We are a contract spraying company. We build our own field equipment and maintain it in our own workshop. Drivers for night and early-morning orchard spraying are hard to find, and those we have sit in the drift. We need a driverless air-blast sprayer robot that works its way along the rows, treats the tree row on each side and returns to the nurse truck for refilling.

It works outdoors on turf, slopes and ruts, in dust and pesticide mist, and is hosed down daily. Branches hang low and headlands are short. Farm workers may step into its path at any time. Either side must shut off separately at the end of a block.

| Target or limit | Value |
|---|---|
| Machines a year | 50 |
| Spray liquid carried | 1,514 litres |
| Fan diameter, as on our present sprayers | 914 mm |
| Spray pump pressure | 14 bar |
| Length / width with wheels straight / height | at most 6.8 / 2.2 / 1.85 m |
| Mass with all tanks full | at most 6,500 kg |
| Radius swept by the body in a headland turn | at most 5.5 m |
| Spraying speed on level ground | at least 5 km/h |
| Slope climbed with full tanks | 20% |
| Height difference across one axle, all wheels on the ground | 180 mm |
| Work without refuelling or recharging | 10 hours |
| Person in the forward path | machine stops from full speed before touching; PL d to ISO 13849-1 |
| Nurse truck hose | 2 inch cam coupling |
| Nozzle thread | G1/4 |
| On-board electrics | 12 V |

The designer's answer:

## What the fan and the liquid demand

Two numbers shape the machine: 1,514 kg of liquid and a 914 mm fan. I estimate that the fan takes 350 N m at 2,200 rpm, or 81 kW. Ten hours of that is 810 kWh. At 150 Wh/kg a battery would weigh 5.4 t, so the power comes from a 129 kW diesel.

The machine weighs 4,010 kg empty. Liquid and fuel bring it to about 5,770 kg, or 14.2 kN on each wheel if shared equally. For ruts I size the axles at three times that, 42.5 kN.

## One axis for tank, engine and fan

A hydraulic fan drive would let the engine stand anywhere. At 80% efficiency it would need 101 kW of the 113 kW that the engine gives at 490 N m and 2,200 rpm, and the cooler would have to shed 20 kW more. I therefore drive the fan directly, through a clutch, a flexible coupling and a keyed C45 shaft. At the 45 mm fan seat, a peak of 600 N m gives 34 MPa in shear, keyway aside.

Crankshaft, fan and tank share an axis 1,000 mm above the ground. The tank is a rolled barrel of 1,150 mm diameter and 1,525 mm length. A box tank would bend its flat walls under the liquid. The barrel carries it as hoop stress, about 3 MPa in a 2 mm skin. Its middle lies 1,537 mm behind the front axle on a 3,500 mm wheelbase, so the load on both axles falls as it empties.

The fan has nine bought blades on a turned aluminium hub. A 1.1 kg blade with its centre of mass near 280 mm pulls 16 kN, shared by two M10 screws.

## Turning on a short headland

With front steering alone and 35° of lock, the bumper's tip would sweep 7.8 m. Skid steering would tear the turf. Steering both axles moves the turning centre to mid-wheelbase, and the tail then sweeps 4.95 m.

Turning a loaded wheel on the spot takes about 0.7 × 14.2 kN × 0.22 m = 2.2 kN m, so 4.4 kN m an axle near straight ahead. One 63/35 mm cylinder pulls 34.5 kN at 160 bar. A tie rod takes the motion to the other wheel. The cylinder's shortest lever is 139 mm, at one full lock, which gives 4.8 kN m. There the other wheel turns faster than the first and the axle asks for about 5.4 kN m, so the machine must be rolling to steer back.

## Keeping four wheels on the ground

A rigid frame would lift a wheel in the first rut, and springs would let a half-full tank sway. The front axle instead rocks ±8° on one pin, which is 214 mm across the 1,540 mm track. The rear axle is welded to the frame.

Each axle is a 140 × 140 × 12 mm tube. At 42.5 kN on a wheel and 630 mm of lever to the pivot saddle, the front one sees about 123 MPa. The upper yoke plate takes all the upward thrust 115 mm from its root. At 25 mm thick it reaches about 247 MPa in bending, so S355 is needed there.

## Drive and brakes

Each wheel has a bought hydraulic drive with motor, planetary gear, taper roller bearings, encoder and spring brake. Together they push 4 × 2,800 N m / 0.455 m = 24.6 kN. A 20% slope on soft turf needs about 16.6 kN: 11.1 kN for the climb and a tenth of the weight for rolling. At 35 rpm the machine would run at 6 km/h; the safety controller caps it at 5.2 km/h.

The four brakes could hold 4 × 200 × 25 / 0.455 = 44 kN, so the ground's grip limits stopping.

## Stopping for people

A sliding bumper was my first choice for protection. From 5.2 km/h, with 0.1 s of reaction and 0.5 g, the machine needs 357 mm. The bar gives 149 mm before a person meets the lower contact edge, and that edge's foam adds at most 62 mm. Both are only a back-up at creeping speed.

A PL d laser scanner is the main protection. It looks out 405 mm above the ground, over a field 1,000 mm ahead of the bar and up to 4,650 mm wide. On wet grass at 0.25 g, stopping from 5.2 km/h takes 303 mm of reaction, 425 mm of braking and 65 mm of measuring allowance: 793 mm in all. From 6 km/h it would take 982 mm and leave only 18 mm to spare, and a longer field would meet more branches.

The width is for people who step out of the tree row. The machine stops in 0.21 + 0.59 s, in which a walker at 1.6 m/s covers 1.28 m. With the measuring allowance he must be seen 1.34 m from the machine's side, and the field reaches 1.36 m. At 2,100 mm wide it would reach 85 mm. For narrower rows, field and speed cap are set together: 4,200 mm and 4 km/h, 3,850 mm and 3 km/h, or 3,500 mm and 2 km/h. Headland turns take the last width at 1.5 km/h: while the machine stops, its nose swings 103 mm toward a walker on the inside by the angle of the inner wheels, and 126 mm by that of the outer ones, so he must be seen up to 799 mm away, and the field reaches only 785 mm. The cap for turns must therefore fall to 1.4 km/h. If the wrong pair is set, the trees stop the machine or it goes slower than it could.

On a wet 20% descent, a grip of 0.25 leaves only 0.05 g for braking. A two-channel slope sensor in the electronics box therefore makes the safety controller lower the cap by a fifth for every 5% of descent, from 5.2 km/h to 1 km/h at 20%. The stopping time then stays as on level ground.

Stop buttons, door switches, bumper switches, contact edge and safety controller share a two-channel stop loop that stays latched until reset.

## Frame and skins at fifty a year

Fifty machines do not pay for dies or moulds. The frame is laser-cut S355 plate and sawn box tube, welded and powder coated. Two belly rails of 150 × 100 × 12 mm carry the tank. The liquid alone, at 3 g, puts about 90 MPa in each. The pivot hanger holes are drilled in line after welding, because welding would pull pre-cut holes out of line.

The spray tank, the fan housing and most of the outer skin are 304 stainless: folded, rolled or spun, with straight bends and simple profiles. The fuel and oil tanks are folded 3 mm mild steel with flat 4 mm ends, behind stainless skins.

## The spray line

The outlet sits in a sump below the barrel's floor, so the barrel itself drains fully. Liquid passes a shut-off valve and a strainer to a 14 bar centrifugal pump, then a regulator and a flowmeter. Two motorised valves feed one bent manifold a side, each with 14 nozzles. A paddle shaft along the tank keeps the mix stirred.

## Hoses and cables

The oil hoses to the front axle run under the tank on the left and the loom on the right, clear of each other and above a skid plate. Hoses to the steered wheels loop near the kingpins. The main controls sit in a sealed box under the hood, on rubber mounts. They find the way by a lidar, five cameras and two satellite antennas.

## Assembly and service

The frame, with the rear axle, is welded and coated first. Front axle, valves and fan head follow. The power unit is lowered in and shimmed in line with the fan, then tank, side tanks, electronics, nose and covers go on. The end paddles go in before the tank's heads are welded on. The hood and two curved doors open on gas struts. The strainer bowl unscrews downward in the open.

## Check against the brief

- **Volume:** not shown yet. No piece that we make needs a die or mould of its own, though the spun ones need formers. The workshop's hours for about one machine a week have to be worked out.
- **Liquid:** met. The barrel's geometric volume is about 1,560 litres, for 1,514 litres of liquid.
- **Fan:** met, 914 mm.
- **Pressure:** met by the pump's rating. The line is to be proof-tested.
- **Size:** met at about 6,100 × 1,930 × 1,672 mm, against 6,800 × 2,200 × 1,850 mm. The bumper sets the width and the stub antennas the height.
- **Full mass:** met, about 5,770 kg, and at most 160 kg more with hydraulic oil and urea, under the 6,500 kg allowed.
- **Turn:** met, 4.95 m of at most 5.5 m.
- **Speed:** met by the wheel drives, 5 km/h under a cap of 5.2 km/h, but missed, on dry grass too, wherever trees or low branches leave less than 1.36 m beside the machine: the narrower fields allow 4 km/h or less. This stays open: the machine must stop quicker, or the buyer must say whether the lower speed will do. To be tested with fan and spray pump at full load.
- **Slope:** met on wheel thrust, 24.6 kN for 16.6 kN, but missed on soft turf so wet that its grip is 0.25, which carries only 13.9 kN. That takes tyres with more grip; grip on wet grass is to be tested. With the fan running, only about 32 kW is left for everything else, so the machine must slow down on the climb.
- **Uneven ground:** met, 214 mm for the 180 mm asked. Tipping across a slope has yet to be worked out from the height of the centre of mass.
- **Ten hours:** not shown. At an assumed average of 100 kW it burns about 262 litres, and the pick-up reaches about 270 of the fuel tank's 290. At a steady 113 kW it would fall short, at 9.1 hours. The average is to be measured at work; above 103 kW the fuel tank must grow.
- **Person in the path:** missed for a person lying flat, whom the scanner and both bars pass over, and for someone who runs in from the side. Met by calculation for someone standing, kneeling or sitting who is seen at the field's far edge: 207 mm to spare on wet grass at an assumed 0.25 g, and enough down to 0.17 g. Not shown for someone who walks in from the side: at 0.25 g only 9 to 22 mm is left along the rows, depending on the field, and in a headland turn at 1.5 km/h up to 14 mm is lacking. On a wet 20% descent the machine stops from 1 km/h in about 200 mm if the grip is 0.25; at 0.2 it would slide on, so descents with so little grip must be closed to it. Braking on wet grass, level and downhill, is to be tested, and the speed caps follow from it. Scanner, slope sensor and safety controller are rated PL d; the whole chain is to be validated.
- **Row treatment and side shut-off:** each side has its own valve. Coverage is to be tested.
- **Coupling, nozzle thread, 12 V:** met. The scanner, the slope sensor and the safety controller get 24 V from a converter.
- **Driving the rows and returning to the truck:** to be tested.
- **Mist and washing:** to be tested.

Some weak spots remain, and the buyer has yet to say whether his orchards allow them. Nothing looks backward, so the machine reverses only by hand remote, which isn't in the model yet, while a button is held, and the safety controller caps it at 1 km/h. The wide field also stops the machine for low branches and, in a turn, for anything within 0.8 m of its side. Downhill it is slow, wet or dry. Grass must be mown to about 300 mm, and a muddy scanner window stops the machine. Where the wheels of one side run 180 mm lower, the widest field's edge dips to about 40 mm above the ground, and even short grass stops the machine. The front tyre passes the skirt by an estimated 22 mm at full lock and full rocking. The fatigue life of the yoke welds is to be worked out before release, then tested.

Two points about people are open and hold up the release. The first is a way to see a person lying flat, which the model below does not have. To see a body 200 mm thick, the scanner would have to look out at about 150 mm, with its underside 120 mm above the ground. Ground that rises by 8% within the field's reach would then stop the machine, and the ridge between two ruts deeper than 120 mm would strike the scanner. A second sensor, also good for PL d, has to be found that tells a body from rising ground and grass, and its place and field have to be worked out in orchard trials. The second is someone who runs in from the side, for whom the field must be wider or the speed caps lower.

design.py (build123d, millimetres) builds the pieces and their assembly, and ends with product, the parts list, where each made piece names the folder of its shop programs. Part 1 of 6:

FILE: design.py
"""Autonomous orchard air-blast sprayer: four driven and steered wheels, 1,514 litre tank, 914 mm fan."""
import math
import re
from functools import cache

from build123d import *

# The nose points to -y and +x is the machine's left. Frame plates and body panels share the machine's origin.
X, Y, Z = Vector(1, 0, 0), Vector(0, 1, 0), Vector(0, 0, 1)
SIDES = RIGHT, LEFT = -1, 1
CUT = Mode.SUBTRACT
BEND, PLATE_BEND = 1.5, 2  # inside radius of a fold, in thicknesses

# Wheels: 20 inch rim, hub-piloted to DIN 74361-3: eight M20 x 1.5 studs on 275, holes 24, bore 221
FRONT_Y, WHEELBASE, TRACK = 70, 3500, 1540
REAR_Y = FRONT_Y + WHEELBASE
TYRE_R, TYRE_HALF, LUGS = 455, 140, 20
RIM_R, RIM_LIP_R, RIM_HALF, RIM_T = 254, 277, 115, 6
STUD_R, STUDS, RIM_BORE, DISC_T = 137.5, 8, 221, 12
STUD_THREAD, STUD_L, STUD_HOLE = (20, 1.5), 45, 24

# Steering
KINGPIN_X = 570
WHEEL_OUT = TRACK / 2 - KINGPIN_X
HUB_FACE = WHEEL_OUT + 15
STEER_POSE = (17, -12)  # front and rear knuckle on the cylinder's side
INNER_LOCK = 35
BEAM, BEAM_WALL, BEAM_HALF = 140, 12, 435
WEB_T, WEB_W, WEB_H, GUSSET_T = 20, 200, 370, 12
WEB_FACE = BEAM_HALF + WEB_T - KINGPIN_X
KNUCKLE_IN, KNUCKLE_T, KNUCKLE_W, KNUCKLE_H = 110, 20, 290, 296
DRIVE_PILOT, DRIVE_BOLT_R = 150, 97.5
EAR_Z, EAR_T, EAR_R, YOKE_Z, YOKE_R = 115, 25, 50, 145, 55
PIN_D, PIN_PLAY, PIN_FLANGE, PIN_FLANGE_T, PIN_BOLT_R = 45, 0.2, 96, 12, 36
PIN_SEAT = round(PIN_D - PIN_PLAY + 0.1, 1)
BUSH_OD, BUSH_FLANGE, BUSH_FLANGE_T, PRESS = 55, 75, 4.5, 0.08
ARM_EYE, ARM_T, ANCHOR = (50, 180), 20, (-40, 170)
EYE_D, EYE_W, EYE_BORE, EYE_REACH, EYE_THREAD = 60, 31, 25, 94, (24, 2)  # rod end to ISO 12240-4, series K
CLEVIS_HALF, LINK_WASHER_T, LINK_PLAY = (EYE_W + 1) / 2 + ARM_T, 8, 0.5
EAR_CLAMPS, CLAMP_HOLE = [(80, -50), (80, 75), (-5, 95), (80, 12)], 6.5  # hold the ear for boring
TIE_EYES = 2 * (KINGPIN_X + ARM_EYE[0])
TIE_D, TIE_SETBACK = 36, 60
STOP_Y, STOP_OUT, SENSOR_Y = 80, 13, -22
SENSOR_REACH, MAGNET_AT = 100, 206  # the sensor lies under its magnet from lock to lock
PIVOT_UP, PIVOT_OD, PIVOT_HALF, ROCK = 130, 90, 80, 8
HANGER_IN, HANGER_T, HANGER_TOP = 85, 25, 760

# Frame
RAIL_OUT, RAIL_T, CROSS_T = 325, 25, 20
RAIL_IN = RAIL_OUT - RAIL_T
NOSE_RAIL_Z, REAR_RAIL_TOP, KEEL_Z = (590, 835), 760, 340
NOSE_PLATE_Y, PLATE_T = -507, 10
BELLY_W, BELLY_H, BELLY_WALL, BELLY_Y = 100, 150, 12, (600, 2900)
BELLY_TOP = KEEL_Z + BELLY_H
BULKHEAD_Y, REAR_PLATE_Y = 815, 4415
CROSS_W, CROSS_H, CROSS_WALL, CROSS_YS = 120, 60, 6, (1000, 1685, 2040)
RIGGER_W, RIGGER_H, RIGGER_WALL, RIGGER_L, RIGGER_YS = 80, 40, 5, 375, (1000, 1590, 1780, 2210)
RIGGER_BOLTS = (640, 760)
DECK_Y = (2400, 2950)
DECK_Z = KEEL_Z + PLATE_T
BEARER_W, MOUNT_X, MOUNT_H = 100, 250, 50
SHIM_T, ENGINE_MOUNT_H = 2, 48  # the engine mounts are drawn under load, sunk by 1.5
COOLER_FEET, ENGINE_FEET, CRADLE_Y = (2780, 3040), (3200, 3860), 4950
TAIL_Y, TAIL_Z, TAIL_HALF = 5130, 440, 560
WAY_X, WAY_Z = 200, 690  # hose and loom windows in the cross plates
NOSE_WAY, LAMP_WAY, LOCKER_WAY = 22, 12, 90  # grommet holes
CROSS_TOP = KEEL_Z + 15 + CROSS_H
LANES, LANE_Z, CLAMP_H, CLAMP_BOLT_X = [(200, 16), (220, 16), (244, 25), (272, 25)], 430, 32, 302  # hose run under the tank
VALVE_YS, VALVE_Z, VALVE_L, VALVE_H, VALVE_DEPTH, VALVE_FOOT = (640, 3000), 625, 220, 150, 140, 14
PORT_PITCH, FITTING_L = 50, 40  # room for a spanner between the hose fittings
FEED_HOSE = 19  # DN 12, from the gear pump to the valve block and on to the spray pump's motor
HOOP_D, HOOP_R = 50, 125
HOOP_PATH = [(440, 935), (700, 850), (700, 440), (RAIL_OUT, 440)]

# Bumpers, lamps and lidar
BUMPER_D, BUMPER_WALL, BUMPER_R = 50, 3, 250
BUMPER_Y, BUMPER_Z, BUMPER_KNEE, BUMPER_TIP = -884, 803, 520, (952, -748, 851)
SLIDE_X, SLIDE_D, STROKE, SLIDE_SINK = 262, 35, 250, 20
SLEEVE_OD, SLEEVE_BORE, SLEEVE_L, SLEEVE_LIP = 55, 42, 620, 10  # slides under a push at the tip up to a friction of 0.32
WIPER_OD, WIPER_H, SLEEVE_NIPPLE = 45, 7, 250
SLEEVE_Y = BUMPER_Y + BUMPER_D / 2 + STROKE + SLEEVE_LIP
SLIDE_START, SLIDE_END = BUMPER_Y + BUMPER_D / 2 - SLIDE_SINK, SLEEVE_Y + SLEEVE_L + SLEEVE_LIP
RETURN_EYES, RETURN_Z = (216, -825), 808
WASHER_D, WASHER_T = 52, 12
EDGE_HALF, EDGE_Y, EDGE_Z, ARM_PLATE = 685, -698, 460, 8
CARRIER_W, CARRIER_H, CARRIER_WALL, CARRIER_HALF, KEY_WAY = 40, 50, 3, EDGE_HALF - 10, 16
LAMP_X, LAMP_Z = 174, 619
LIDAR_Y, LIDAR_Z, VISOR_Z, LIDAR_HALF = -625, 614, 730, 70
UNC_QUARTER, LIDAR_DOWELS, DOWEL_SEAT = (6.35, 1.27), 88.9, 3.97  # the lidar's 1/4-20 thread and dowel holes
SCANNER_Y, SCAN_Z = -390, 405  # the safety scanner hangs head down and looks out under the contact edge
SCANNER_HALF, SCANNER_BASE, SCANNER_H, SCANNER_R, SCAN_UP, SCAN_SLIT = 56, 70, 125, 45, 95, 28
SCANNER_PILOT, SCANNER_PLUG, SCANNER_LAP_Z = 24, 40, 600
SCANNER_SEAT = SCAN_Z + SCAN_UP
FIELD_AHEAD, FIELD_W = 1000, 4650  # its widest protective field ahead of the bumper bar: swung with the steering and never muted
APRON_HALF, APRON_Z, APRON_T = 228, (790, 850), 5
HINGE_BEAM_W, HINGE_BEAM_HALF = 80, 220

# Barrel, roof and doors
AXIS_Z, BARREL_R, SKIN = 1000, 575, 2
TANK_Y, DOOR_Y, ROOF_SEAM, FAN_WALL_Y = (845, 2370), (2378, 4424), 2384, 4435
ROOF_Z, ROOF_HALF, ROOF_FRONT = 1620, 300, 776
DOOR_TOP, DOOR_FOOT, DOOR_LATCH = 46.5, -6, (4280, 3.5)
HINGE_R, HINGE_LEAF, DOOR_HINGE_L, HOOD_HINGE_L = 4, 18, 1960, 440
HINGE_X, HINGE_Z = ((BARREL_R + HINGE_R) * f(math.radians(DOOR_TOP)) + c for f, c in ((math.cos, 0), (math.sin, AXIS_Z)))
ROOF_SPAN = math.hypot(HINGE_X - ROOF_HALF, ROOF_Z - HINGE_Z)
ROOF_LEAN = math.atan2(HINGE_X - ROOF_HALF, ROOF_Z - HINGE_Z) - math.asin(HINGE_R / ROOF_SPAN)
ROOF_SIDE = ROOF_SPAN - 6
VENT_L, VENT_W, VENT_PITCH, VENT_ROWS, VENT_YS = 250, 8, 18, 10, (2565, 3880, 4190)
DOOR_VENT_TOPS, VENT_STEP = (43, 24), 1.8
ROOF_SCREW_YS, ROOF_SCREW_DOWN = (865, 1235, 1605, 1975, 2345), 172
RIB_T, DOOR_RIB_T, RIB_R, RIB_WAY, RIB_WAY_D = 4, 8, 580, (303, 1535), 36
RIB_SCREWS = (285, 1590), (110, 1597)
DOOR_RIB_STEP, DOOR_TUBE_D, DOOR_TUBE_AT, TAPPED_T = 1008, 30, (BARREL_R - 22, 14), 8
BLISTER_Y, BLISTER_DOWN, BLISTER_H, BLISTER_BASE, BLISTER_TOP = 2810, 78, 62, (108, 56), (76, 28)
LID_Y, NECK_R, NECK_Z, NECK_FLANGE_T, HATCH_HALF = 1560, 203, (1520, 1582), 6, 265
LINER_Y, LINER_X, LINER_KNEE, LINER_TOP = (2820, 4330), 562.5, 922, 965  # ahead of the liners the cooler also draws air from below
COOLER_HALF, COOLER_DEPTH, CORE_HALF, CORE_Z = 370, 160, 340, (855, 1375)
COOLER_FACE = (sum(COOLER_FEET) - COOLER_DEPTH) / 2
BAFFLE_GAP, SEAL_W, SEAL_T = 12, 30, 3
INTAKE_X, INTAKE_Z, INTAKE_D, INTAKE_L = -160, 1555, 70, 60
STRUT_SHUT, STRUT_OPEN, STRUT_OFF = 400, 615, 20

# Hood
NOSE_Y, NOSE_HALF, NOSE_Z = -592, 274, (868, 959)
HOOD_SLOPE = (ROOF_Z - NOSE_Z[1]) / (ROOF_FRONT - NOSE_Y)
HOOD_HINGE = Vector(0, NOSE_Y - HINGE_R, NOSE_Z[0] - 6)
PANEL_FRONT, PANEL_REAR = (335, 290, 845), (435, 835, 842)
LATCH_AHEAD, LATCH_UP, LATCH_REACH = 135, 62, 88
HANDLE_AHEAD, HANDLE_L, HANDLE_H, HANDLE_D, HANDLE_R = 330, 220, 32, 8, 12
POD_PLAN, POD_TOP, POD_EYE_Z, POD_EYES = [(44, -38), (213, 80)], 1355, 1323, (42, 160)
POD_SCREWS, POD_BRIM = (10, 101, 190), 5
BAR_HALF, BAR_Z = 222, 920
HOOD_BEAM, HOOD_BEAM_HALF = (80, 30, 3), 265
NOSE_BAR_W, NOSE_BAR_T, NOSE_BAR_Z, HOOD_GUSSET_T, HOOD_GUSSET_XS = 30, 4, 870, 3, (-215, 96, 215)
SKIRT_T, SKIRT_STAY_DOWN = 3, 84

# Spray tank and agitator
HEAD_T, HEAD_R, HEAD_DEPTH = 3, 20, 40
BAND_YS, BAND_W, BAND_T, BAND_ARC = (1200, 1950), 150, 3, 62  # a baffle stands inside each band
FOOT_X, FOOT_L, FOOT_T, PAD_T, SPACER_T, SPACER_D = (345, 410), 110, 6, 6, 5, 26
FOOT_TOP = BELLY_TOP + SPACER_T + PLATE_T
SADDLE_T, SADDLE_RISE = 20, 4
SUMP_HALF, SUMP_Y, SUMP_Z, OUTLET = 110, (2130, 2260), 350, (-60, 388)
PORTS = (-200, 660), (-420, 730)  # return and fill
SUCTION_X, SUCTION_YS, SUCTION_Z, SUCTION_BACK, TAIL_REACH = 540, (2495, 2815), 535, 68, 115  # valve and strainer
PORT_D = 50
STIR_Z, STIR_D, STIR_Y, PADDLE_YS = 620, 19.05, (827, 2498), (1050, 1400, 1750, 2150)  # the shaft floats endwise in its front bearing
STIR_FACE, STIR_BOLTS, BOSS_H, STIR_MOTOR_D = 2555, (2482, 2518), 20, 25.4

# Side tanks
SIDE_OUT, SIDE_IN, SIDE_Z, SIDE_T, END_T = 874, 590, (392, 992), 3, 4
SIDE_SEAT = SIDE_Z[1] + TAPPED_T  # fittings on top stand on welded rings and pads, so their screws stay outside the tanks
SIDE_KNEE, SIDE_TOE = 830, (430, 560)
FUEL_Y, OIL_Y, LOCKER_Y = (907, 2300), (907, 1665), (1670, 2300)
LOCKER_ROWS, LOCKER_BOLT_IN = (599, 709, 819, 929), 26
GUARD_Y, GUARD_TOP, GUARD_IN, GUARD_RISE = (905, 985, 1340), 1110, 622, {RIGHT: 133, LEFT: 72}
FILLER_BORE, TANK_TOP_BORE = 56, 92
OIL_OUTLET, DRAIN_PAD_T = (-510, 450), 12
BATTERY, BATTERY_BOLT_X, BATTERY_BOLT_L = (173, 330, 220), 100, 230  # BCI group 31
FILL_AT = (-865, 2470, 530)
FILL_T = 6  # takes the pull of the nurse tank's hose
UREA_AT, UREA_BOLTS = (740, 755), (195, 50)

# Engine and fan
BELL_Y, SAE3_PILOT, SAE3_BOLT_R, DRIVE_PLATE_R = 3920, 409.6, 214.3, 166.7  # SAE 3 housing, SAE 11.5 flywheel
PUMP_PAD = (350, 25, 60)
SAE_A, SAE_C = (82.55, 106.4), (127, 181)  # pilot and bolt distance
SHELF_Z, SHELF_FRONT, SHELF_T = 1270, 3850, 5
SHAFT_D, SEAT_D, SHAFT_Y, COUPLING_Y = 50, 45, (4285, 4909), (4190, 4350)
KEY_W, KEY_H, KEY_L, KEY_SINK, KEY_RISE, KEY_YS = 14, 9, 63, 5.5, 3.8, (4220, 4320, 4874)  # DIN 6885
HUB_Y, HUB_R, HUB_L, HUB_WEB, BLADES, FAN_R = 4840, 160, 90, 44, 9, 457
TAPER_D, TAPER_L, TAPER, TAPER_FLANGE, TAPER_FLANGE_T, TAPER_BOLT_R = 97.4, 48, 16, 152, 22, 63.5  # QD bush, size E
GRILLE_T, GRILLE_SLOT, GRILLE_BAR, SPOKES, SPOKE_T, SPOKE_H, GRILLE_CAP_R = 5, 20, 6, 16, 4, 40, 110
FAN_T, RING_R, RING_FOOT, WINDOW_R, NOZZLE_STEP = 3, 635, 495, 606, 9
WALL_BACK = FAN_WALL_Y + FAN_T
DRUM_R, DRUM_Y, VANES, NOSE_DISC_Y, NOSE_DISC_T = FAN_R + 4, (4660, 5060), 12, 4760, 20
DEFLECTOR = [(95, 0), (160, 0, 15), (230, 190, 200), (390, NOSE_DISC_Y - WALL_BACK - FAN_T, 120), (480, NOSE_DISC_Y - WALL_BACK - FAN_T)]
LIP_BORE_R = DRUM_R + FAN_T + 0.15  # slides over the drum
WIRE_R, WIRE_D, WIRE_ARC, WIRE_YS = DRUM_R + 17, 6, 179.9, [WALL_BACK + 19 + 26 * k for k in range(8)]
OUTLET_LIP = [(LIP_BORE_R, 0), (490, 0, 15), (540, 45, 18), (560, 45)]
INLET_LIP = [(LIP_BORE_R, 0), (482, 0, 12), (510, 40, 15), (545, 40)]
BLANK_R, BLANK_ARC, BLANK_END, WING_X, WING_Y = 494, 45, 4640, (370, 560), (4470, 4605)
MANIFOLD_R, MANIFOLD_D, MANIFOLD_WALL, MANIFOLD_ARC = 540, 25, 2, (-74, 88)
NOZZLE_ANGLES = [NOZZLE_STEP * (k + 0.5) for k in range(-4, 10)]
G14, G12, G34, G112 = (13.16, 1.337), (20.96, 1.814), (26.44, 1.814), (47.8, 2.309)  # pipe threads G1/4, G1/2, G3/4 and G1 1/2
BOSS_L, INLET_L, PORT_L, UNION_L = 22, 30, 45, 28
TEE_HALF, LINE_HALF, LINE_UP, FLANGE_D, FLANGE_T = 60, 70, 50, 52, 5  # 1 inch manifold flanges

# Electronics
TRAY_Y, TRAY_Z, DAMPER_H = (260, 700), 790, 30
BOX_HALF, BOX_H, BOX_T, BOX_END_T, BOX_RIM, RIM_W = (240, 200), 150, 4, 6, 8, 27
GASKET_T, GASKET_GAP, VENT_THREAD = 3, 2, (12, 1.5)
TNC_THREAD, TNC_HOLE, TNC_OUT, TNC_IN = (12.7, 0.907), 13, 18, 22  # 1/2-28 bulkhead thread
SAFETY_FOOT, PEG_X, PEG_D, PEG_L, PEG_HOLE = 5, 25, 5, 4, 5.4  # feet and locating pegs of the safety controller and its converter
BOARD_SIZE, BOARD_HOLES, BOARD_T, STANDOFF_H = (100, 80), (45, 35), 1.6, 10
BOARD_PLUGS = [(-30, 32), (-10, -32), (10, -32), (-30, -32), (10, 32), (30, 32), (30, -32)]  # supply, two stop loops, reset, two outputs, feedback

PITCH = {3: 0.5, 4: 0.7, 5: 0.8, 6: 1, 8: 1.25, 10: 1.5, 12: 1.75, 16: 2, 20: 2.5, 24: 3}
CLEARANCE = {3: 3.4, 4: 4.5, 5: 5.5, 6: 7, 8: 9, 10: 11, 12: 13.5, 16: 17.5}
HEX = {6: (10, 4), 8: (13, 5.3), 10: (16, 6.4), 12: (18, 7.5), 16: (24, 10), 20: (30, 12.5), 24: (36, 15)}
WELD_NUT = {4: (9, 3.5, 6, 0.55), 6: (11, 5, 8, 0.65), 8: (14, 6.5, 10.5, 0.9)}  # DIN 929: flats, height, collar and its height
CAP = {3: 5.5, 4: 7, 5: 8.5, 6: 10, 8: 13, 10: 16, 12: 18, 16: 24}
BUTTON = {3: (5.7, 1.65), 4: (7.6, 2.2), 5: (9.5, 2.75), 6: (10.5, 3.3), 8: (14, 4.4)}


# ---------------------------------------------------------------- places

HERE = Location()
FLIP = Rot(180, 0, 0)


def facing(point, way, across=None):
    """A place whose z points along way, and whose x along across."""
    way = Vector(way).normalized()
    across = Vector(across) if across is not None else (Y if abs(way.X) > 0.5 else X)
    return Plane(Vector(point), across - way * across.dot(way), way).location


def point_of(place, x=0, y=0, z=0):
    return (place * Pos(x, y, z)).position


def way_of(place, way=Z):
    return point_of(place, *way) - place.position


def sided(side, point):
    x, y, z = point
    return Vector(side * x, y, z)


def polar(r, angle, y, side=LEFT):
    """A point about the axis of tank, crankshaft and fan."""
    return Vector(side * r * math.cos(math.radians(angle)), y, AXIS_Z + r * math.sin(math.radians(angle)))


def radial(r, angle, y, side=LEFT):
    return facing(polar(r, angle, y, side), polar(1, angle, 0, side) - Z * AXIS_Z, Y * side)


def on_axis(y, way=Y, z=AXIS_Z):
    return facing((0, y, z), way)


def ring(places, r, count, z=0, start=0):
    return [p * Rot(0, 0, start + 360 * k / count) * Pos(r, 0, z) for p in places for k in range(count)]


def grid(places, x, y, z=0):
    """Two or four places, mirrored about the middle of each given one."""
    return [p * Pos(u, v, z) for p in places for u in sorted({-x, x}) for v in sorted({-y, y})]


def other_knuckle(angle):
    """The angle that the tie rod gives the far knuckle."""
    eye = Vector(-ARM_EYE[0], -ARM_EYE[1]).rotate(Axis.Z, angle) - X * 2 * KINGPIN_X
    arm = math.hypot(*ARM_EYE)
    spread = math.acos((arm ** 2 + eye.length ** 2 - TIE_EYES ** 2) / (2 * arm * eye.length))
    return math.degrees(math.atan2(eye.Y, eye.X) + spread - math.atan2(-ARM_EYE[1], ARM_EYE[0]))


def eyes(a, b, pin):
    """The two ends of a link: each looks at the other, with x along the pin."""
    return facing(a, b - a, pin), facing(b, a - b, pin)


def hood_z(y):
    return NOSE_Z[1] + (y - NOSE_Y) * HOOD_SLOPE


def on_roof_side(side, y, down):
    lean = Vector(math.sin(ROOF_LEAN), 0, -math.cos(ROOF_LEAN))
    return facing(sided(side, Vector(ROOF_HALF, y, ROOF_Z) + lean * down), sided(side, (-lean.Z, 0, lean.X)), Y * side)


def outward(side, a, b, c):
    normal = (Vector(b) - Vector(a)).cross(Vector(c) - Vector(a)).normalized()
    return sided(side, normal if normal.X > 0 else -normal)


def on_panel(side, ahead=0, up=0):
    along = sided(side, Vector(PANEL_REAR) - Vector(PANEL_FRONT)) * side
    return facing(sided(side, PANEL_REAR), outward(side, SHOULDER, PANEL_FRONT, PANEL_REAR), along) * Pos(-side * ahead, up)


def on_pod(side, along):
    start, end = (Vector(side * x, y, POD_EYE_Z) for x, y in POD_PLAN)
    way = (end - start).normalized()
    return facing(start + way * along, way.cross(Z) * side, way)


OUTER_LOCK = -other_knuckle(-INNER_LOCK)
AXLES = [Pos(0, FRONT_Y, TYRE_R), Pos(0, REAR_Y, TYRE_R) * Rot(0, 0, 180)]
HAND = {RIGHT: Rot(0, 180, 0), LEFT: HERE}
STEER = [angle for pose in STEER_POSE for angle in (pose, other_knuckle(pose))]
PIVOTS = [(axle * Pos(side * KINGPIN_X, 0), side) for axle in AXLES for side in SIDES]
YOKES = [pivot * HAND[side] for pivot, side in PIVOTS]
SWIVELS = [pivot * Rot(0, 0, angle) for (pivot, _), angle in zip(PIVOTS, STEER)]
KNUCKLES = [swivel * HAND[side] for swivel, (_, side) in zip(SWIVELS, PIVOTS)]
HUBS = [knuckle * Rot(0, 90, 0) for knuckle in KNUCKLES]
TIE_POINTS = [point_of(k, ARM_EYE[0], -ARM_EYE[1]) for k in KNUCKLES]
TIE_ENDS = [end for k in (0, 2) for end in eyes(*TIE_POINTS[k:k + 2], Z)]
RAMS = [eyes(point_of(axle, *ANCHOR), point_of(k, *ARM_EYE), Z) for axle, k in zip(AXLES, KNUCKLES[::2])]
KINGPINS = [yoke * end * Pos(0, 0, YOKE_Z + EAR_T) for yoke in YOKES for end in (HERE, FLIP)]
BUMPER_PATH = [sided(RIGHT, BUMPER_TIP), Vector(-BUMPER_KNEE, BUMPER_Y, BUMPER_Z), Vector(BUMPER_KNEE, BUMPER_Y, BUMPER_Z), Vector(BUMPER_TIP)]
CLEVIS = [Pos(0, 0, side * (CLEVIS_HALF - ARM_T / 2)) for side in SIDES]
HOOP_POINTS = [Vector(x, 0, z) for x, z in HOOP_PATH]
ROCKER = on_axis(FRONT_Y, -Y, TYRE_R + PIVOT_UP)

CREST, NOSE_TOP = Vector(ROOF_HALF, ROOF_FRONT, ROOF_Z), Vector(NOSE_HALF, NOSE_Y, NOSE_Z[1])
SHOULDER = on_roof_side(LEFT, 822, ROOF_SIDE).position
CHAMFER_WAY = outward(LEFT, CREST, NOSE_TOP, SHOULDER)
NOSE_FOOT = Vector(NOSE_HALF + (NOSE_Z[1] - NOSE_Z[0]) * CHAMFER_WAY.Z / CHAMFER_WAY.X, NOSE_Y, NOSE_Z[0])
CHEEK_LAMP = SHOULDER + (NOSE_FOOT - SHOULDER) * 0.125 + (Vector(PANEL_FRONT) - SHOULDER) * 0.11
CHEEKS = [facing(sided(side, CHEEK_LAMP), outward(side, SHOULDER, NOSE_FOOT, PANEL_FRONT), sided(side, SHOULDER - CHEEK_LAMP)) for side in SIDES]
HOOD_DECK = facing((0, 0, hood_z(0)), (0, -HOOD_SLOPE, 1))
POD_BACK = NOSE_Y + (POD_TOP - NOSE_Z[1]) / HOOD_SLOPE
POD_WINDOWS = [on_pod(side, along) for side in SIDES for along in POD_EYES]
POD_LENS = facing((0, POD_PLAN[0][1], POD_EYE_Z), -Y)
BLISTERS = [on_roof_side(side, BLISTER_Y, BLISTER_DOWN) for side in SIDES]
BLISTER_CHIN = facing((0, -(BLISTER_BASE[1] + BLISTER_TOP[1]) / 2, (BLISTER_H + 1) / 2), (0, 1 - BLISTER_H, BLISTER_BASE[1] - BLISTER_TOP[1]))
DOOR_MID = sum(DOOR_Y) / 2
DOOR_RIB_YS = [REAR_PLATE_Y + DOOR_RIB_T / 2 - k * DOOR_RIB_STEP for k in range(3)]
ROOF_RIB_YS = ROOF_SEAM - RIB_T, TANK_Y[0] + 10, ROOF_SEAM, FAN_WALL_Y - RIB_T
DOOR_HINGES = [radial(BARREL_R + HINGE_R, DOOR_TOP, DOOR_MID, side) for side in SIDES]
LATCHES = [on_panel(side, LATCH_AHEAD, LATCH_UP) for side in SIDES] + [radial(BARREL_R, DOOR_LATCH[1], DOOR_LATCH[0], side) for side in SIDES]
DOOR_STUD = polar(550, 30, REAR_PLATE_Y)
DOOR_STUDS = [facing(sided(side, p), -Y) for side in SIDES for p in (DOOR_STUD + (-Z * STRUT_SHUT).rotate(Axis.Y, 12), DOOR_STUD)]
HOOD_STUD = Vector(100, -400, 985)
HOOD_STUDS = [facing(p, X) for p in (HOOD_STUD + (Y * STRUT_SHUT).rotate(Axis.X, -26), HOOD_STUD)]
RETURN_STUDS = [facing((side * RAIL_OUT, y, RETURN_Z), X * side) for side in SIDES for y in RETURN_EYES]


def struts(studs):
    return [eyes(point_of(a, z=STRUT_OFF), point_of(b, z=STRUT_OFF), way_of(a)) for a, b in zip(studs[::2], studs[1::2])]


ENGINE = Pos(0, BELL_Y, AXIS_Z)
BELL = on_axis(BELL_Y)
FAN_BEARINGS = [on_axis(REAR_PLATE_Y, -Y), on_axis(NOSE_DISC_Y + NOSE_DISC_T)]
BLADE_SEATS = [radial(HUB_R, 90 + 360 * k / BLADES, HUB_Y + HUB_L / 2) for k in range(BLADES)]
WIRE_POINTS = [(X * WIRE_R).rotate(Axis.Z, WIRE_ARC * k / 2) for k in (-1, 0, 1)]
MANIFOLD_Y = WALL_BACK + MANIFOLD_D / 2
NOZZLE_SEATS = [radial(MANIFOLD_R + MANIFOLD_D / 2, angle, MANIFOLD_Y, side) for side in SIDES for angle in NOZZLE_ANGLES]
STIR_BOSSES = [on_axis(TANK_Y[0], -Y, STIR_Z), on_axis(TANK_Y[1], Y, STIR_Z)]
PADDLES = [Pos(0, y, STIR_Z + STIR_D / 2 + SADDLE_RISE) for y in PADDLE_YS]
TURN = {RIGHT: Rot(0, 0, 180), LEFT: HERE}
TANK_FEET = [Pos(0, y) * TURN[side] for y in BAND_YS for side in SIDES]
RIGGERS = [Pos(0, y) * TURN[side] for side in SIDES for y in RIGGER_YS]
MOUNTS = [Pos(side * MOUNT_X, y, REAR_RAIL_TOP) for y in COOLER_FEET + ENGINE_FEET for side in SIDES]
TANK_PORTS = [facing((OUTLET[0], SUMP_Y[1], OUTLET[1]), Y)] + [facing((x, TANK_Y[1], z), Y) for x, z in PORTS]
SUMP_RIM = polar(BARREL_R, math.degrees(math.atan2(SUMP_Z - AXIS_Z, SUMP_HALF)), 0)
SUMP_PADS = [facing((x, SUMP_Y[1] + DRAIN_PAD_T, SUMP_Z + 22), Y) for x in (15, 75)]
SUCTION_UNITS = [Pos(SUCTION_X, y, SUCTION_Z) for y in SUCTION_YS]
UREA_SEAT = facing((UREA_AT[0], FUEL_Y[1] + DRAIN_PAD_T, UREA_AT[1]), Y, Z)
GRILLE = on_axis(DRUM_Y[1] + INLET_LIP[-1][1])
GUARD_WAY = Vector(0, SIDE_SEAT + 2 - GUARD_TOP, GUARD_Y[1] - GUARD_Y[0]).normalized()
GUARD_FRONTS = [facing((side * 715, GUARD_Y[0], SIDE_SEAT + 2), GUARD_WAY) * Pos(0, 38) for side in SIDES]
BOX = Pos(0, sum(TRAY_Y) / 2, TRAY_Z + DAMPER_H + BOX_T)
DAMPERS = grid([Pos(0, sum(TRAY_Y) / 2, TRAY_Z)], 200, 160)
BOX_DECK = BOX * Pos(0, 0, TAPPED_T)
BOARD_SEAT = BOX_DECK * Pos(130, 85)
BOX_ENDS = [BOX * facing((0, end * BOX_HALF[1], BOX_H / 2), Y * end, -X * end) for end in (-1, 1)]


def valve_ports(k):
    """The hose ports of a valve block, by use: each with its place and its hose's diameter."""
    way, middle = Y * (2 * k - 1), Vector(RAIL_IN - VALVE_DEPTH / 2, VALVE_YS[k], VALVE_Z)

    def on_end(column, row):
        return facing(middle + way * VALVE_L / 2 + Vector(column, 0, row) * PORT_PITCH, way)

    def on_side(column, row):
        return facing(middle - X * VALVE_DEPTH / 2 + Vector(0, column - 1.5, row) * PORT_PITCH, -X)
    ports = {"wheel": [(on_end(side, row), 19) for side in SIDES for row in (-1, 0)], "brake": [(on_end(side, 1), 16) for side in SIDES],
             "steering": [(on_end(0, row), 12) for row in (0, 1)],
             "lane": [(facing(Vector(x, VALVE_YS[k], VALVE_Z - VALVE_H / 2) + way * step * PORT_PITCH, -Z), d) for step, (x, d) in zip((-1.5, 1.5, -0.5, 0.5), LANES)]}
    if k:
        ports.update(loop=[(on_side(column, row), 25) for row in (-1, 0) for column in (2, 3)], supply=[(on_side(1, 0), FEED_HOSE)], cooler=[(on_side(1, 1), 25)],
                     spray=[(on_side(column, -1), FEED_HOSE) for column in (0, 1)], agitator=[(on_side(0, row), 12) for row in (0, 1)], clutch=[(on_side(3, 1), 10)])
    return ports


AT = {
    # frame
    "Nose rail": [Pos(x, 0) for x in (RAIL_IN, -RAIL_OUT)],
    "Left rear rail": [Pos(RAIL_IN, 0)],
    "Right rear rail": [Pos(-RAIL_OUT, 0)],
    "Belly rail": [Pos(side * (RAIL_OUT + BELLY_W / 2), 0, KEEL_Z + BELLY_H / 2) for side in (LEFT, RIGHT)],
    "Cross tube": [Pos(0, y, CROSS_TOP - CROSS_H / 2) for y in CROSS_YS],
    "Hose clamp": [Pos(0, y, CROSS_TOP) * TURN[side] for y in CROSS_YS for side in SIDES],
    "Outrigger": [p * Pos(RAIL_OUT + BELLY_W, 0, KEEL_Z + RIGGER_H / 2) for p in RIGGERS],
    "Axle hanger": [ROCKER * Pos(0, 0, face) for face in (HANGER_IN + HANGER_T, -HANGER_IN)],
    "Bearer": [Pos(0, y, REAR_RAIL_TOP) for y in COOLER_FEET + ENGINE_FEET] + [Pos(0, CRADLE_Y, BELLY_TOP)],
    "Hinge beam": [Pos(0, NOSE_PLATE_Y - HINGE_BEAM_W / 2, sum(APRON_Z) / 2)],
    "Tail bar": [Pos(0, TAIL_Y + CROSS_H / 2, TAIL_Z)],
    "Guard hoop": [Pos(0, REAR_PLATE_Y - HOOP_D / 2) * TURN[side] for side in SIDES],
    "Guide sleeve": [facing((side * SLIDE_X, SLEEVE_Y, BUMPER_Z), Y) for side in SIDES],
    "Sleeve stay": [Pos(0, SLEEVE_Y + SLEEVE_L - 110, BUMPER_Z) * TURN[side] for side in SIDES],
    "Suction bracket": SUCTION_UNITS,
    # axles and wheels
    "Axle beam": AXLES,
    "Yoke web": [yoke * Pos(WEB_FACE, 0) for yoke in YOKES],
    "Yoke plate": KINGPINS,
    "Cylinder lug": [axle * Pos(*ANCHOR) * cheek for axle in AXLES for cheek in CLEVIS],
    "Web gusset": [axle * TURN[side] * Pos(BEAM_HALF, y, BEAM / 2) for axle in AXLES for side in SIDES for y in (-40, 40)],
    "Rocking stop": [AXLES[0] * TURN[side] * Pos(0, 0, BEAM / 2) for side in SIDES],
    "Pivot saddle": [Pos(0, FRONT_Y + y, TYRE_R + PIVOT_UP) for y in (-44, 24)],
    "Pivot boss": [ROCKER],
    "Pivot bush": [ROCKER * end * Pos(0, 0, PIVOT_HALF) for end in (HERE, FLIP)],
    "Pivot pin": [ROCKER * Pos(0, 0, HANGER_IN + HANGER_T)],
    "Knuckle plate": [hub * Pos(0, 0, KNUCKLE_IN) for hub in HUBS],
    "Knuckle ear": [k * Pos(0, 0, z) for k in KNUCKLES for z in (EAR_Z, -EAR_Z - EAR_T)],
    "Steering arm": [arm * cheek for arm in [k * FLIP for k in KNUCKLES] + KNUCKLES[::2] for cheek in CLEVIS],
    "Kingpin bush": [k * end * Pos(0, 0, EAR_Z + EAR_T) for k in KNUCKLES for end in (HERE, FLIP)],
    "Kingpin": KINGPINS,
    "Grease nipple": [pin * Pos(0, 0, PIN_FLANGE_T) for pin in KINGPINS] + [Pos(ROCKER.position + Z * PIVOT_OD / 2)]
    + grid([Pos(0, SLEEVE_Y + SLEEVE_NIPPLE, BUMPER_Z + SLEEVE_OD / 2)], SLIDE_X, 0),
    "Stop nut": [yoke * facing((WEB_FACE, STOP_Y, side * (EAR_Z + EAR_T / 2)), X) for yoke in YOKES for side in SIDES],
    "Steering angle sensor": [yoke * facing((WEB_FACE, SENSOR_Y, EAR_Z - 14), X) for yoke in YOKES[1::2]],
    "Steering magnet": [k * Rot(0, 0, MAGNET_AT) * Pos(EAR_R - 7, 0, EAR_Z - 3) for k in KNUCKLES[1::2]],
    "Wheel motor": HUBS,
    "Wheel hub": HUBS,
    "Rim": [hub * Pos(0, 0, WHEEL_OUT) for hub in HUBS],
    "Tyre": [Pos(point_of(k, WHEEL_OUT)) * Rot(0, 0, angle) * Rot(0, 90, 0) for k, angle in zip(KNUCKLES, STEER)],
    "Wheel nut": ring(HUBS, STUD_R, STUDS, HUB_FACE + DISC_T),
    "Tie rod": [end * Pos(0, 0, TIE_SETBACK) for end in TIE_ENDS[::2]],
    "Rod end": TIE_ENDS,
    "Jam nut": [end * Pos(0, 0, TIE_SETBACK) * FLIP for end in TIE_ENDS],
    "Steering cylinder": [ram[0] for ram in RAMS],
    "Steering piston rod": [ram[1] for ram in RAMS],
    "Link pin": [Pos(end.position) * FLIP for end in TIE_ENDS + [end for ram in RAMS for end in ram]],
    # nose
    "Guide bush": [facing((side * SLIDE_X, y, BUMPER_Z), way) for side in SIDES for y, way in ((SLEEVE_Y, -Y), (SLEEVE_Y + SLEEVE_L, Y))],
    "Bumper shaft": [facing((side * SLIDE_X, SLIDE_START, BUMPER_Z), Y) for side in SIDES],
    "Bumper lug": [Pos(x, BUMPER_Y, BUMPER_Z) for x in (-RAIL_OUT, RAIL_OUT - ARM_PLATE)],
    "End washer": [facing((side * SLIDE_X, SLIDE_END, BUMPER_Z), Y) for side in SIDES] + [on_axis(HUB_Y + TAPER_L + TAPER_FLANGE_T)],
    "Return gas strut": [ends[0] for ends in struts(RETURN_STUDS)],
    "Return strut rod": [ends[1] for ends in struts(RETURN_STUDS)],
    "Bumper switch": [facing((side * RAIL_IN, SLIDE_END + WASHER_T / 2, BUMPER_Z - WASHER_D / 2 - 18), -X * side) for side in SIDES],
    "Edge arm": [Pos(x, 0) for x in (RAIL_OUT, -RAIL_OUT - ARM_PLATE)],
    "Edge carrier": [Pos(0, EDGE_Y + CARRIER_W / 2, EDGE_Z)],
    "Edge arm nut": [facing((side * RAIL_IN, -562, z), -X * side) for side in SIDES for z in (615, 660)],
    "Contact edge": [facing((0, EDGE_Y, EDGE_Z), -Y)],
    "Work lamp": [facing((side * LAMP_X, NOSE_PLATE_Y, LAMP_Z), -Y) for side in SIDES],
    "Bumper plug": [facing(BUMPER_PATH[tip], BUMPER_PATH[tip] - BUMPER_PATH[knee]) for tip, knee in ((0, 1), (3, 2))],
    "Nose grommet": [facing((x, NOSE_PLATE_Y + PLATE_T, z), Y) for x, z in ((-LAMP_X, LAMP_Z), (LAMP_X, LAMP_Z), (0, LIDAR_Z + 35))],
    "Lidar": [Pos(0, LIDAR_Y, LIDAR_Z)],
    "Safety scanner": [Pos(0, SCANNER_Y, SCANNER_SEAT) * FLIP],
    "Horn": [Pos(RAIL_OUT - RAIL_T / 2, -480, NOSE_RAIL_Z[1])],
    # hood
    "Hood": [facing(NOSE_TOP, way_of(HOOD_DECK), CREST - NOSE_TOP)],
    "Hood beam": [HOOD_DECK * Pos(0, Plane(HOOD_DECK).to_local_coords(HOOD_STUD).Y, -SKIN - HOOD_BEAM[1] / 2)],
    "Hood gusset": [Pos(x, 0) for x in HOOD_GUSSET_XS],
    "Skirt stay": [Pos(0, 0, PANEL_REAR[2] - SKIRT_STAY_DOWN) * HAND[side] for side in (LEFT, RIGHT)],
    "Side panel": [on_panel(LEFT), on_panel(RIGHT) * Pos(0, 0, -SKIN) * Rot(0, 180, 0)],
    "Handle": [on_panel(side, HANDLE_AHEAD, 52) for side in (LEFT, RIGHT)],
    "Hood seal": [on_panel(side, 380) for side in SIDES],
    "Hood hinge": [facing(HOOD_HINGE, -Y) * Rot(0, 0, 180)],
    "Light bar": [facing((0, NOSE_Y, BAR_Z), -Y)],
    "Hood cheek": [CHEEKS[1], CHEEKS[0] * Pos(0, 0, -SKIN) * FLIP],
    "Marker lamp": CHEEKS + [blister * BLISTER_CHIN for blister in BLISTERS],
    "Side camera": [window * Pos(0, 0, -SKIN) for window in POD_WINDOWS],
    "Front camera": [POD_LENS * Pos(0, 0, -SKIN)],
    "Latch": LATCHES,
    "Keeper nut": [latch * Pos(0, -LATCH_REACH, -SKIRT_T) * FLIP for latch in LATCHES[:2]],
    "Hood gas strut": [struts(HOOD_STUDS)[0][0]],
    "Hood strut rod": [struts(HOOD_STUDS)[0][1]],
    "Strut stud": RETURN_STUDS + HOOD_STUDS + DOOR_STUDS,
    # roof and doors
    "Roof rail": [on_roof_side(LEFT, 0, ROOF_SCREW_DOWN) * Pos(0, 0, -SKIN - TAPPED_T), on_roof_side(RIGHT, 0, ROOF_SCREW_DOWN) * Pos(0, 0, -SKIN) * Rot(0, 180, 0)],
    "Roof rib": [Pos(0, y) for y in ROOF_RIB_YS],
    "Rib grommet": [facing((side * RIB_WAY[0], y, RIB_WAY[1]), -Y) for y in ROOF_RIB_YS[:2] for side in SIDES],
    "Roof hatch": [Pos(0, LID_Y, ROOF_Z)],
    "Lamp blister": BLISTERS,
    "Satellite antenna": [Pos(110, 945, ROOF_Z), Pos(0, 2670, ROOF_Z)],
    "Radio antenna": [Pos(x, 1090, ROOF_Z) for x in (-208, -138)],
    "Cellular antenna": [Pos(-220, 2290, ROOF_Z)],
    "Door hinge": DOOR_HINGES,
    "Door rib": [Pos(0, y) * TURN[side] for side in SIDES for y in DOOR_RIB_YS],
    "Door tube": [facing(polar(*DOOR_TUBE_AT, y + DOOR_RIB_T / 2, side), Y) for side in SIDES for y in DOOR_RIB_YS[1:]],
    "Bay liner": [Pos(0, sum(LINER_Y) / 2) * TURN[side] for side in SIDES],
    "Door gas strut": [ends[0] for ends in struts(DOOR_STUDS)],
    "Door strut rod": [ends[1] for ends in struts(DOOR_STUDS)],
    "Door switch": [facing((side * 480, REAR_PLATE_Y, 995), -Y, X * side) for side in SIDES],
    # spray tank
    "Tank head front": [on_axis(TANK_Y[0] + HEAD_T)],
    "Tank head rear": [on_axis(TANK_Y[1] - HEAD_T, -Y)],
    "Baffle": [on_axis(y + HEAD_T / 2, -Y) for y in BAND_YS],
    "Tank neck": [Pos(0, LID_Y, NECK_Z[0])],
    "Neck flange": [Pos(0, LID_Y, NECK_Z[1])],
    "Tank lid": [Pos(0, LID_Y, NECK_Z[1] + NECK_FLANGE_T)],
    "Tank band": [Pos(0, y) for y in BAND_YS],
    "Tank foot": TANK_FEET,
    "Tank leg": TANK_FEET,
    "Foot spacer": [foot * Pos(RAIL_OUT + BELLY_W / 2, y, BELLY_TOP) for foot in TANK_FEET for y in (-32, 32)],
    "Head stiffener": grid([Pos(0, TANK_Y[0] + HEAD_T, AXIS_Z), Pos(0, TANK_Y[1] - HEAD_T, AXIS_Z) * TURN[RIGHT]], 160, 0),
    "Paddle saddle": grid(PADDLES, 0, 14),
    "Tank port": TANK_PORTS,
    "Sump pad": SUMP_PADS,
    "Drain cock": SUMP_PADS[:1],
    "Level sensor": SUMP_PADS[1:],
    "Agitator boss": STIR_BOSSES,
    "Agitator bearing": [STIR_BOSSES[0] * Pos(0, 0, BOSS_H)],
    "Gland body": [STIR_BOSSES[1] * Pos(0, 0, BOSS_H)],
    "Packing ring": [STIR_BOSSES[1] * Pos(0, 0, BOSS_H + 2 + 5 * k) for k in range(6)],
    "Packing nut": [STIR_BOSSES[1] * Pos(0, 0, BOSS_H + 32)],
    "Gland lock nut": [STIR_BOSSES[1] * Pos(0, 0, BOSS_H + 48)],
    "Agitator shaft": [on_axis(STIR_Y[0], Y, STIR_Z)],
    "Left paddle": PADDLES[::2],
    "Right paddle": PADDLES[1::2],
    "Agitator coupling": [on_axis(sum(STIR_BOLTS) / 2, Y, STIR_Z)],
    "Cross nut": [facing((0, y, STIR_Z - 20), -Z) for y in STIR_BOLTS],
    "Agitator motor": [on_axis(STIR_FACE, Y, STIR_Z)],
    # side tanks
    "Tank end": [Pos(0, FUEL_Y[0]), Pos(0, FUEL_Y[1] - END_T)],
    "Outlet end": [Pos(0, OIL_Y[1]) * TURN[RIGHT]],
    "Gauge end": [Pos(0, OIL_Y[0] + END_T) * TURN[RIGHT]],
    "Tank pad": [p * Pos(sum(RIGGER_BOLTS) / 2, 0, KEEL_Z + RIGGER_H) for p in RIGGERS],
    "Side baffle": [Pos(0, y) * TURN[side] for side, y in ((LEFT, 1380), (LEFT, 1840), (RIGHT, 1380))],
    "Sight gauge": [facing((-670, OIL_Y[0], 880), -Y)],
    "Filler cap": [Pos(side * 795, 1590, SIDE_SEAT) for side in SIDES],
    "Oil filter": [Pos(-700, 1180, SIDE_SEAT)],
    "Fuel sender": [Pos(700, 1180, SIDE_SEAT)],
    "Guard pad": [facing((side * (SIDE_OUT - 4 - SKIN), y, SIDE_SEAT + 32), X * side, Y * side) for side in SIDES for y in (1025, 1305)],
    "Oil port": [facing((OIL_OUTLET[0], OIL_Y[1], OIL_OUTLET[1]), Y)],
    "Drain plug": [facing((side * 700, 1200, SIDE_Z[0] - DRAIN_PAD_T), -Z) for side in SIDES],
    "Oil sensor": [facing((-618, OIL_Y[0] - DRAIN_PAD_T, 814), -Y)],
    "Urea tank pad": grid([UREA_SEAT], UREA_BOLTS[0], 0),
    "Fill panel": [facing((-835, LOCKER_Y[1], 910), Y, Z)],
    "Guard stay": [Pos(front.position.X, 0) for front in GUARD_FRONTS],
    "Locker grommet": [facing((-655, LOCKER_Y[1], 800), Y)],
    "Battery": [Pos(-720, sum(LOCKER_Y) / 2, SIDE_Z[0] + SIDE_T)],
    "Isolator": [facing((-770, LOCKER_Y[1] - END_T, 905), -Y)],
    "Fuse box": [facing((-SIDE_IN - SIDE_T, 2080, 800), -X)],
    "Fill valve": [facing(Vector(FILL_AT) + X * FILL_T, X)],
    # engine bay
    "Rubber mount": MOUNTS[:4],
    "Front engine mount": MOUNTS[4:6],
    "Rear engine mount": MOUNTS[6:],
    "Engine shim": [mount * Pos(0, 0, ENGINE_MOUNT_H) for mount in MOUNTS[4:]],
    "Engine": [ENGINE],
    "Flywheel": [BELL],
    "Clutch case": [BELL],
    "Clutch rotor": [BELL],
    "Cooler pack": [Pos(0, sum(COOLER_FEET) / 2, REAR_RAIL_TOP + MOUNT_H)],
    "Baffle grommet": [facing((x, COOLER_FACE - SIDE_T, z), -Y) for x, z in ((-440, 1045), (-430, 935), (430, 935))],
    "Intake spigot": [facing((INTAKE_X, COOLER_FACE, INTAKE_Z), Y)],
    "Travel pump": [ENGINE * facing(sided(LEFT, PUMP_PAD), -Y)],
    "Auxiliary pump": [ENGINE * facing(sided(RIGHT, PUMP_PAD), -Y)],
    "Shelf gusset": grid([Pos(0, REAR_PLATE_Y - SHELF_T, SHELF_Z - SHELF_T)], 185, 0),
    "Exhaust unit": [Pos(140, 4120, SHELF_Z)],
    "Air cleaner": [Pos(INTAKE_X, 4150, SHELF_Z)],
    "Urea tank": [UREA_SEAT],
    "Front valve block": [facing((RAIL_IN, VALVE_YS[0], VALVE_Z), -X, -Y)],
    "Valve block": [facing((RAIL_IN, VALVE_YS[1], VALVE_Z), -X)],
    "Rear module": [facing((-RAIL_IN, 3700, 650), X)],
    "Tank valve": SUCTION_UNITS[:1],
    "Strainer": SUCTION_UNITS[1:],
    "Spray pump": [Pos(-50, SUCTION_YS[1], DECK_Z) * Rot(0, 0, 90)],
    "Pressure regulator": [facing((-RAIL_IN, 3120, 630), X)],
    "Flowmeter": [facing((-RAIL_IN, 3400, 630), X)],
    "Section valve": [facing((side * (TEE_HALF + LINE_HALF), REAR_PLATE_Y, 640), -Y) for side in SIDES],
    "Spray tee": [facing((0, REAR_PLATE_Y, 640), -Y)],
    # fan head
    "Deflector": [on_axis(NOSE_DISC_Y - FAN_T, -Y)],
    "Bearing disc": [on_axis(NOSE_DISC_Y)],

    "Vane": [Pos(0, 0, AXIS_Z) * Rot(0, 360 * (k + 0.5) / VANES, 0) for k in range(VANES)],
    "Fan drum": [on_axis(DRUM_Y[0]) * Rot(0, 0, 90)],
    "Guard wire": [on_axis(y) * Rot(0, 0, half + 180 / VANES) for half in (0, 180) for y in WIRE_YS],
    "Outlet lip": [on_axis(DRUM_Y[0], -Y)],
    "Inlet lip": [on_axis(DRUM_Y[1])],
    "Fan grille": [GRILLE],
    "Grille rib": ring([GRILLE], 0, SPOKES, GRILLE_T, 180 / SPOKES),
    "Grille cap": [GRILLE * Pos(0, 0, GRILLE_T + SPOKE_H)],
    "Fan bearing": FAN_BEARINGS,
    "Fan shaft": [on_axis(SHAFT_Y[0])],
    "Flexible coupling": [on_axis(COUPLING_Y[0])],
    "Key": [facing((0, y, AXIS_Z + d / 2 - KEY_SINK), Z, Y) for y, d in zip(KEY_YS, (SHAFT_D, SHAFT_D, SEAT_D))],
    "Fan hub": [facing((0, HUB_Y, AXIS_Z), Y, Z)],
    "Fan blade": BLADE_SEATS,
    "Manifold": [Pos(0, MANIFOLD_Y) * TURN[side] for side in SIDES],
    "Manifold cap": [facing(polar(MANIFOLD_R, MANIFOLD_ARC[1], MANIFOLD_Y, side), polar(1, MANIFOLD_ARC[1] + 90, 0, side) - Z * AXIS_Z, Y) for side in SIDES],
    "Manifold inlet": [facing(polar(MANIFOLD_R, MANIFOLD_ARC[0], MANIFOLD_Y, side), polar(1, MANIFOLD_ARC[0] - 90, 0, side) - Z * AXIS_Z, Y) for side in SIDES],
    "Nozzle boss": NOZZLE_SEATS,
    "Nozzle": [seat * Pos(0, 0, BOSS_L) for seat in NOZZLE_SEATS],
    "Stop button": [Pos(-480, TAIL_Y + CROSS_H / 2, TAIL_Z + CROSS_W / 2), facing((-665, LOCKER_Y[1], 915), Y), Pos(800, FUEL_Y[1] - 60, SIDE_SEAT)],
    # electronics
    "Box damper": DAMPERS,
    "Box tub": [BOX],
    "Box end": BOX_ENDS,
    "Box rim": [BOX * Pos(0, 0, BOX_H)],
    "Box gasket": [BOX * Pos(0, 0, BOX_H + BOX_RIM)],
    "Lid spacer": [BOX * Pos(0, 0, BOX_H + BOX_RIM)],
    "Box lid": [BOX * Pos(0, 0, BOX_H + BOX_RIM + GASKET_GAP)],
    "Box deck": [BOX],
    "Box vent": BOX_ENDS,
    "Loom socket": grid(BOX_ENDS, 120, 0),
    "Antenna socket": [BOX * facing((side * BOX_HALF[0], 150 - 45 * k, 110), X * side) for side, count in ((RIGHT, 3), (LEFT, 2)) for k in range(count)],
    "Autonomy computer": [BOX_DECK * Pos(-85, -55)],
    "Machine controller": [BOX_DECK * Pos(-75, 95)],
    "Radio": [BOX_DECK * Pos(125, -105)],
    "Converter": [BOX_DECK * Pos(125, -15)],
    "Safety controller": [BOX_DECK * Pos(-5, -154)],
    "Boost converter": [BOX_DECK * Pos(132, -161)],
    "Slope sensor": [BOX_DECK * Pos(-135, -153)],
    "Standoff": grid([BOARD_SEAT], *BOARD_HOLES),
    "Stop relay board": [BOARD_SEAT * Pos(0, 0, STANDOFF_H)],
}
AT["Suction union"], AT["Return union"] = ([port * Pos(0, 0, PORT_L) for port in AT["Tank port"][first::2]] for first in (0, 1))
AT["Suction union"].append(AT["Oil port"][0] * Pos(0, 0, PORT_L))
AT["Drain pad"], AT["Button pad"] = AT["Drain plug"] + AT["Oil sensor"], AT["Stop button"][2:]
AT["Flange clamp"] = [spot * Rot(0, 90, 0) * TURN[side] for spot in grid(AT["Spray tee"], TEE_HALF, 0, LINE_UP) for side in SIDES]
AT["Shaft wiper"] = [bush * Pos(0, 0, SLEEVE_LIP - WIPER_H) for bush in AT["Guide bush"]]
AT["Antenna socket nut"] = [socket_ * Pos(0, 0, -BOX_T) * FLIP for socket_ in AT["Antenna socket"]]
AT["Manifold union"] = [inlet * Pos(0, 0, INLET_L) for inlet in AT["Manifold inlet"]]
AT["Hatch pad"] = grid(AT["Roof hatch"], HATCH_HALF - 25, HATCH_HALF - 25, -SKIN)
AT["Lidar screw"] = [AT["Lidar"][0] * Pos(0, 0, -FAN_T) * FLIP]
AT["Lidar dowel"] = grid(AT["Lidar"], LIDAR_DOWELS / 2, 0, -FAN_T)
AT["Gauge bolt"] = grid(AT["Sight gauge"], 0, 63.5, 20)
AT["Battery bar"] = [AT["Battery"][0] * Pos(0, 0, BATTERY[2])]
AT["Battery bolt"] = grid(AT["Battery bar"], BATTERY_BOLT_X, 0, TAPPED_T)
AT["Filler ring"], AT["Tank top ring"] = AT["Filler cap"], AT["Oil filter"] + AT["Fuel sender"]
AT["Hoop plug"] = [hoop * facing(HOOP_POINTS[0], HOOP_POINTS[0] - HOOP_POINTS[1]) for hoop in AT["Guard hoop"]]
AT["Lamp grommet"] = [lamp * Pos(0, 0, -SKIN) * FLIP for lamp in AT["Light bar"] + AT["Marker lamp"]]
AT["Link washer"] = [pin * Pos(0, 0, CLEVIS_HALF + LINK_PLAY) for pin in AT["Link pin"]]
AT["Link nut"] = [washer * Pos(0, 0, LINK_WASHER_T) for washer in AT["Link washer"]]
AT.update({name: AT[twin] for name, twin in {
    "Kingpin seal": "Kingpin bush", "Work lamp lens": "Work lamp", "Lidar window": "Lidar", "Scanner window": "Safety scanner", "Light bar lens": "Light bar",
    "Hood hinge leaf": "Hood hinge", "Door hinge leaf": "Door hinge", "Latch cam": "Latch", "Door seal": "Bay liner",
    "Foot pad": "Tank foot", "Battery tray": "Battery", "Gauge pad": "Sight gauge", "Hood lug": "Hood beam",
    "Agitator motor shaft": "Agitator motor", "Fan bearing ring": "Fan bearing", "Taper bush": "Fan hub"}.items()})


def places(name):
    return SCREWS[name][1] if name in SCREWS else AT.get(name, [HERE])


def behind(spots, depth):
    """Places for screws that come through a wall from its far side."""
    return [spot * Pos(0, 0, -depth) * FLIP for spot in spots]


SCREWS = {  # all go in with thread lock
    "Motor bolt": ("ISO4762 M16x45", behind(ring(AT["Knuckle plate"], DRIVE_BOLT_R, 8), 0)),
    "Kingpin bolt": ("ISO4017 M10x30", ring(KINGPINS, PIN_BOLT_R, 3, PIN_FLANGE_T, 180)),
    "Pivot bolt": ("ISO4017 M10x30", ring(AT["Pivot pin"], PIN_BOLT_R, 3, PIN_FLANGE_T, 90)),
    "Steering stop bolt": ("ISO4017 M16x35", [nut * Pos(0, 0, STOP_OUT) for nut in AT["Stop nut"]]),
    "Hose clamp screw": ("ISO4762 M6x40", grid([clamp * Pos(CLAMP_BOLT_X, 0) for clamp in AT["Hose clamp"]], 0, 14, CLAMP_H)),
    "Sensor screw": ("ISO4762 M5x16", [p * Pos(x, -18, 5) for p in AT["Steering angle sensor"] for x in (-25, 25)]),
    "Shaft end bolt": ("ISO4017 M12x30", [washer * Pos(0, 0, WASHER_T) for washer in AT["End washer"]]),
    "Switch screw": ("ISO4762 M5x16", grid(AT["Bumper switch"], 28, 0, 5)),
    "Door switch screw": ("ISO4762 M5x16", grid(AT["Door switch"], 0, 28, 5)),
    "Edge arm bolt": ("ISO4017 M12x50", behind(AT["Edge arm nut"], RAIL_T + ARM_PLATE)),
    "Edge screw": ("ISO4762 M8x16", [facing((x, EDGE_Y + CARRIER_WALL, EDGE_Z), Y) for x in (-600, -200, 200, 600)]),
    "Horn screw": ("ISO7380 M8x16", [AT["Horn"][0] * Pos(0, 0, 3)]),
    "Earth bolt": ("ISO4017 M10x20", [facing((-RAIL_OUT, 450, 705), -X)]),
    "Lamp screw": ("ISO4017 M8x20", behind(grid(AT["Work lamp"], 26, 0), PLATE_T)),
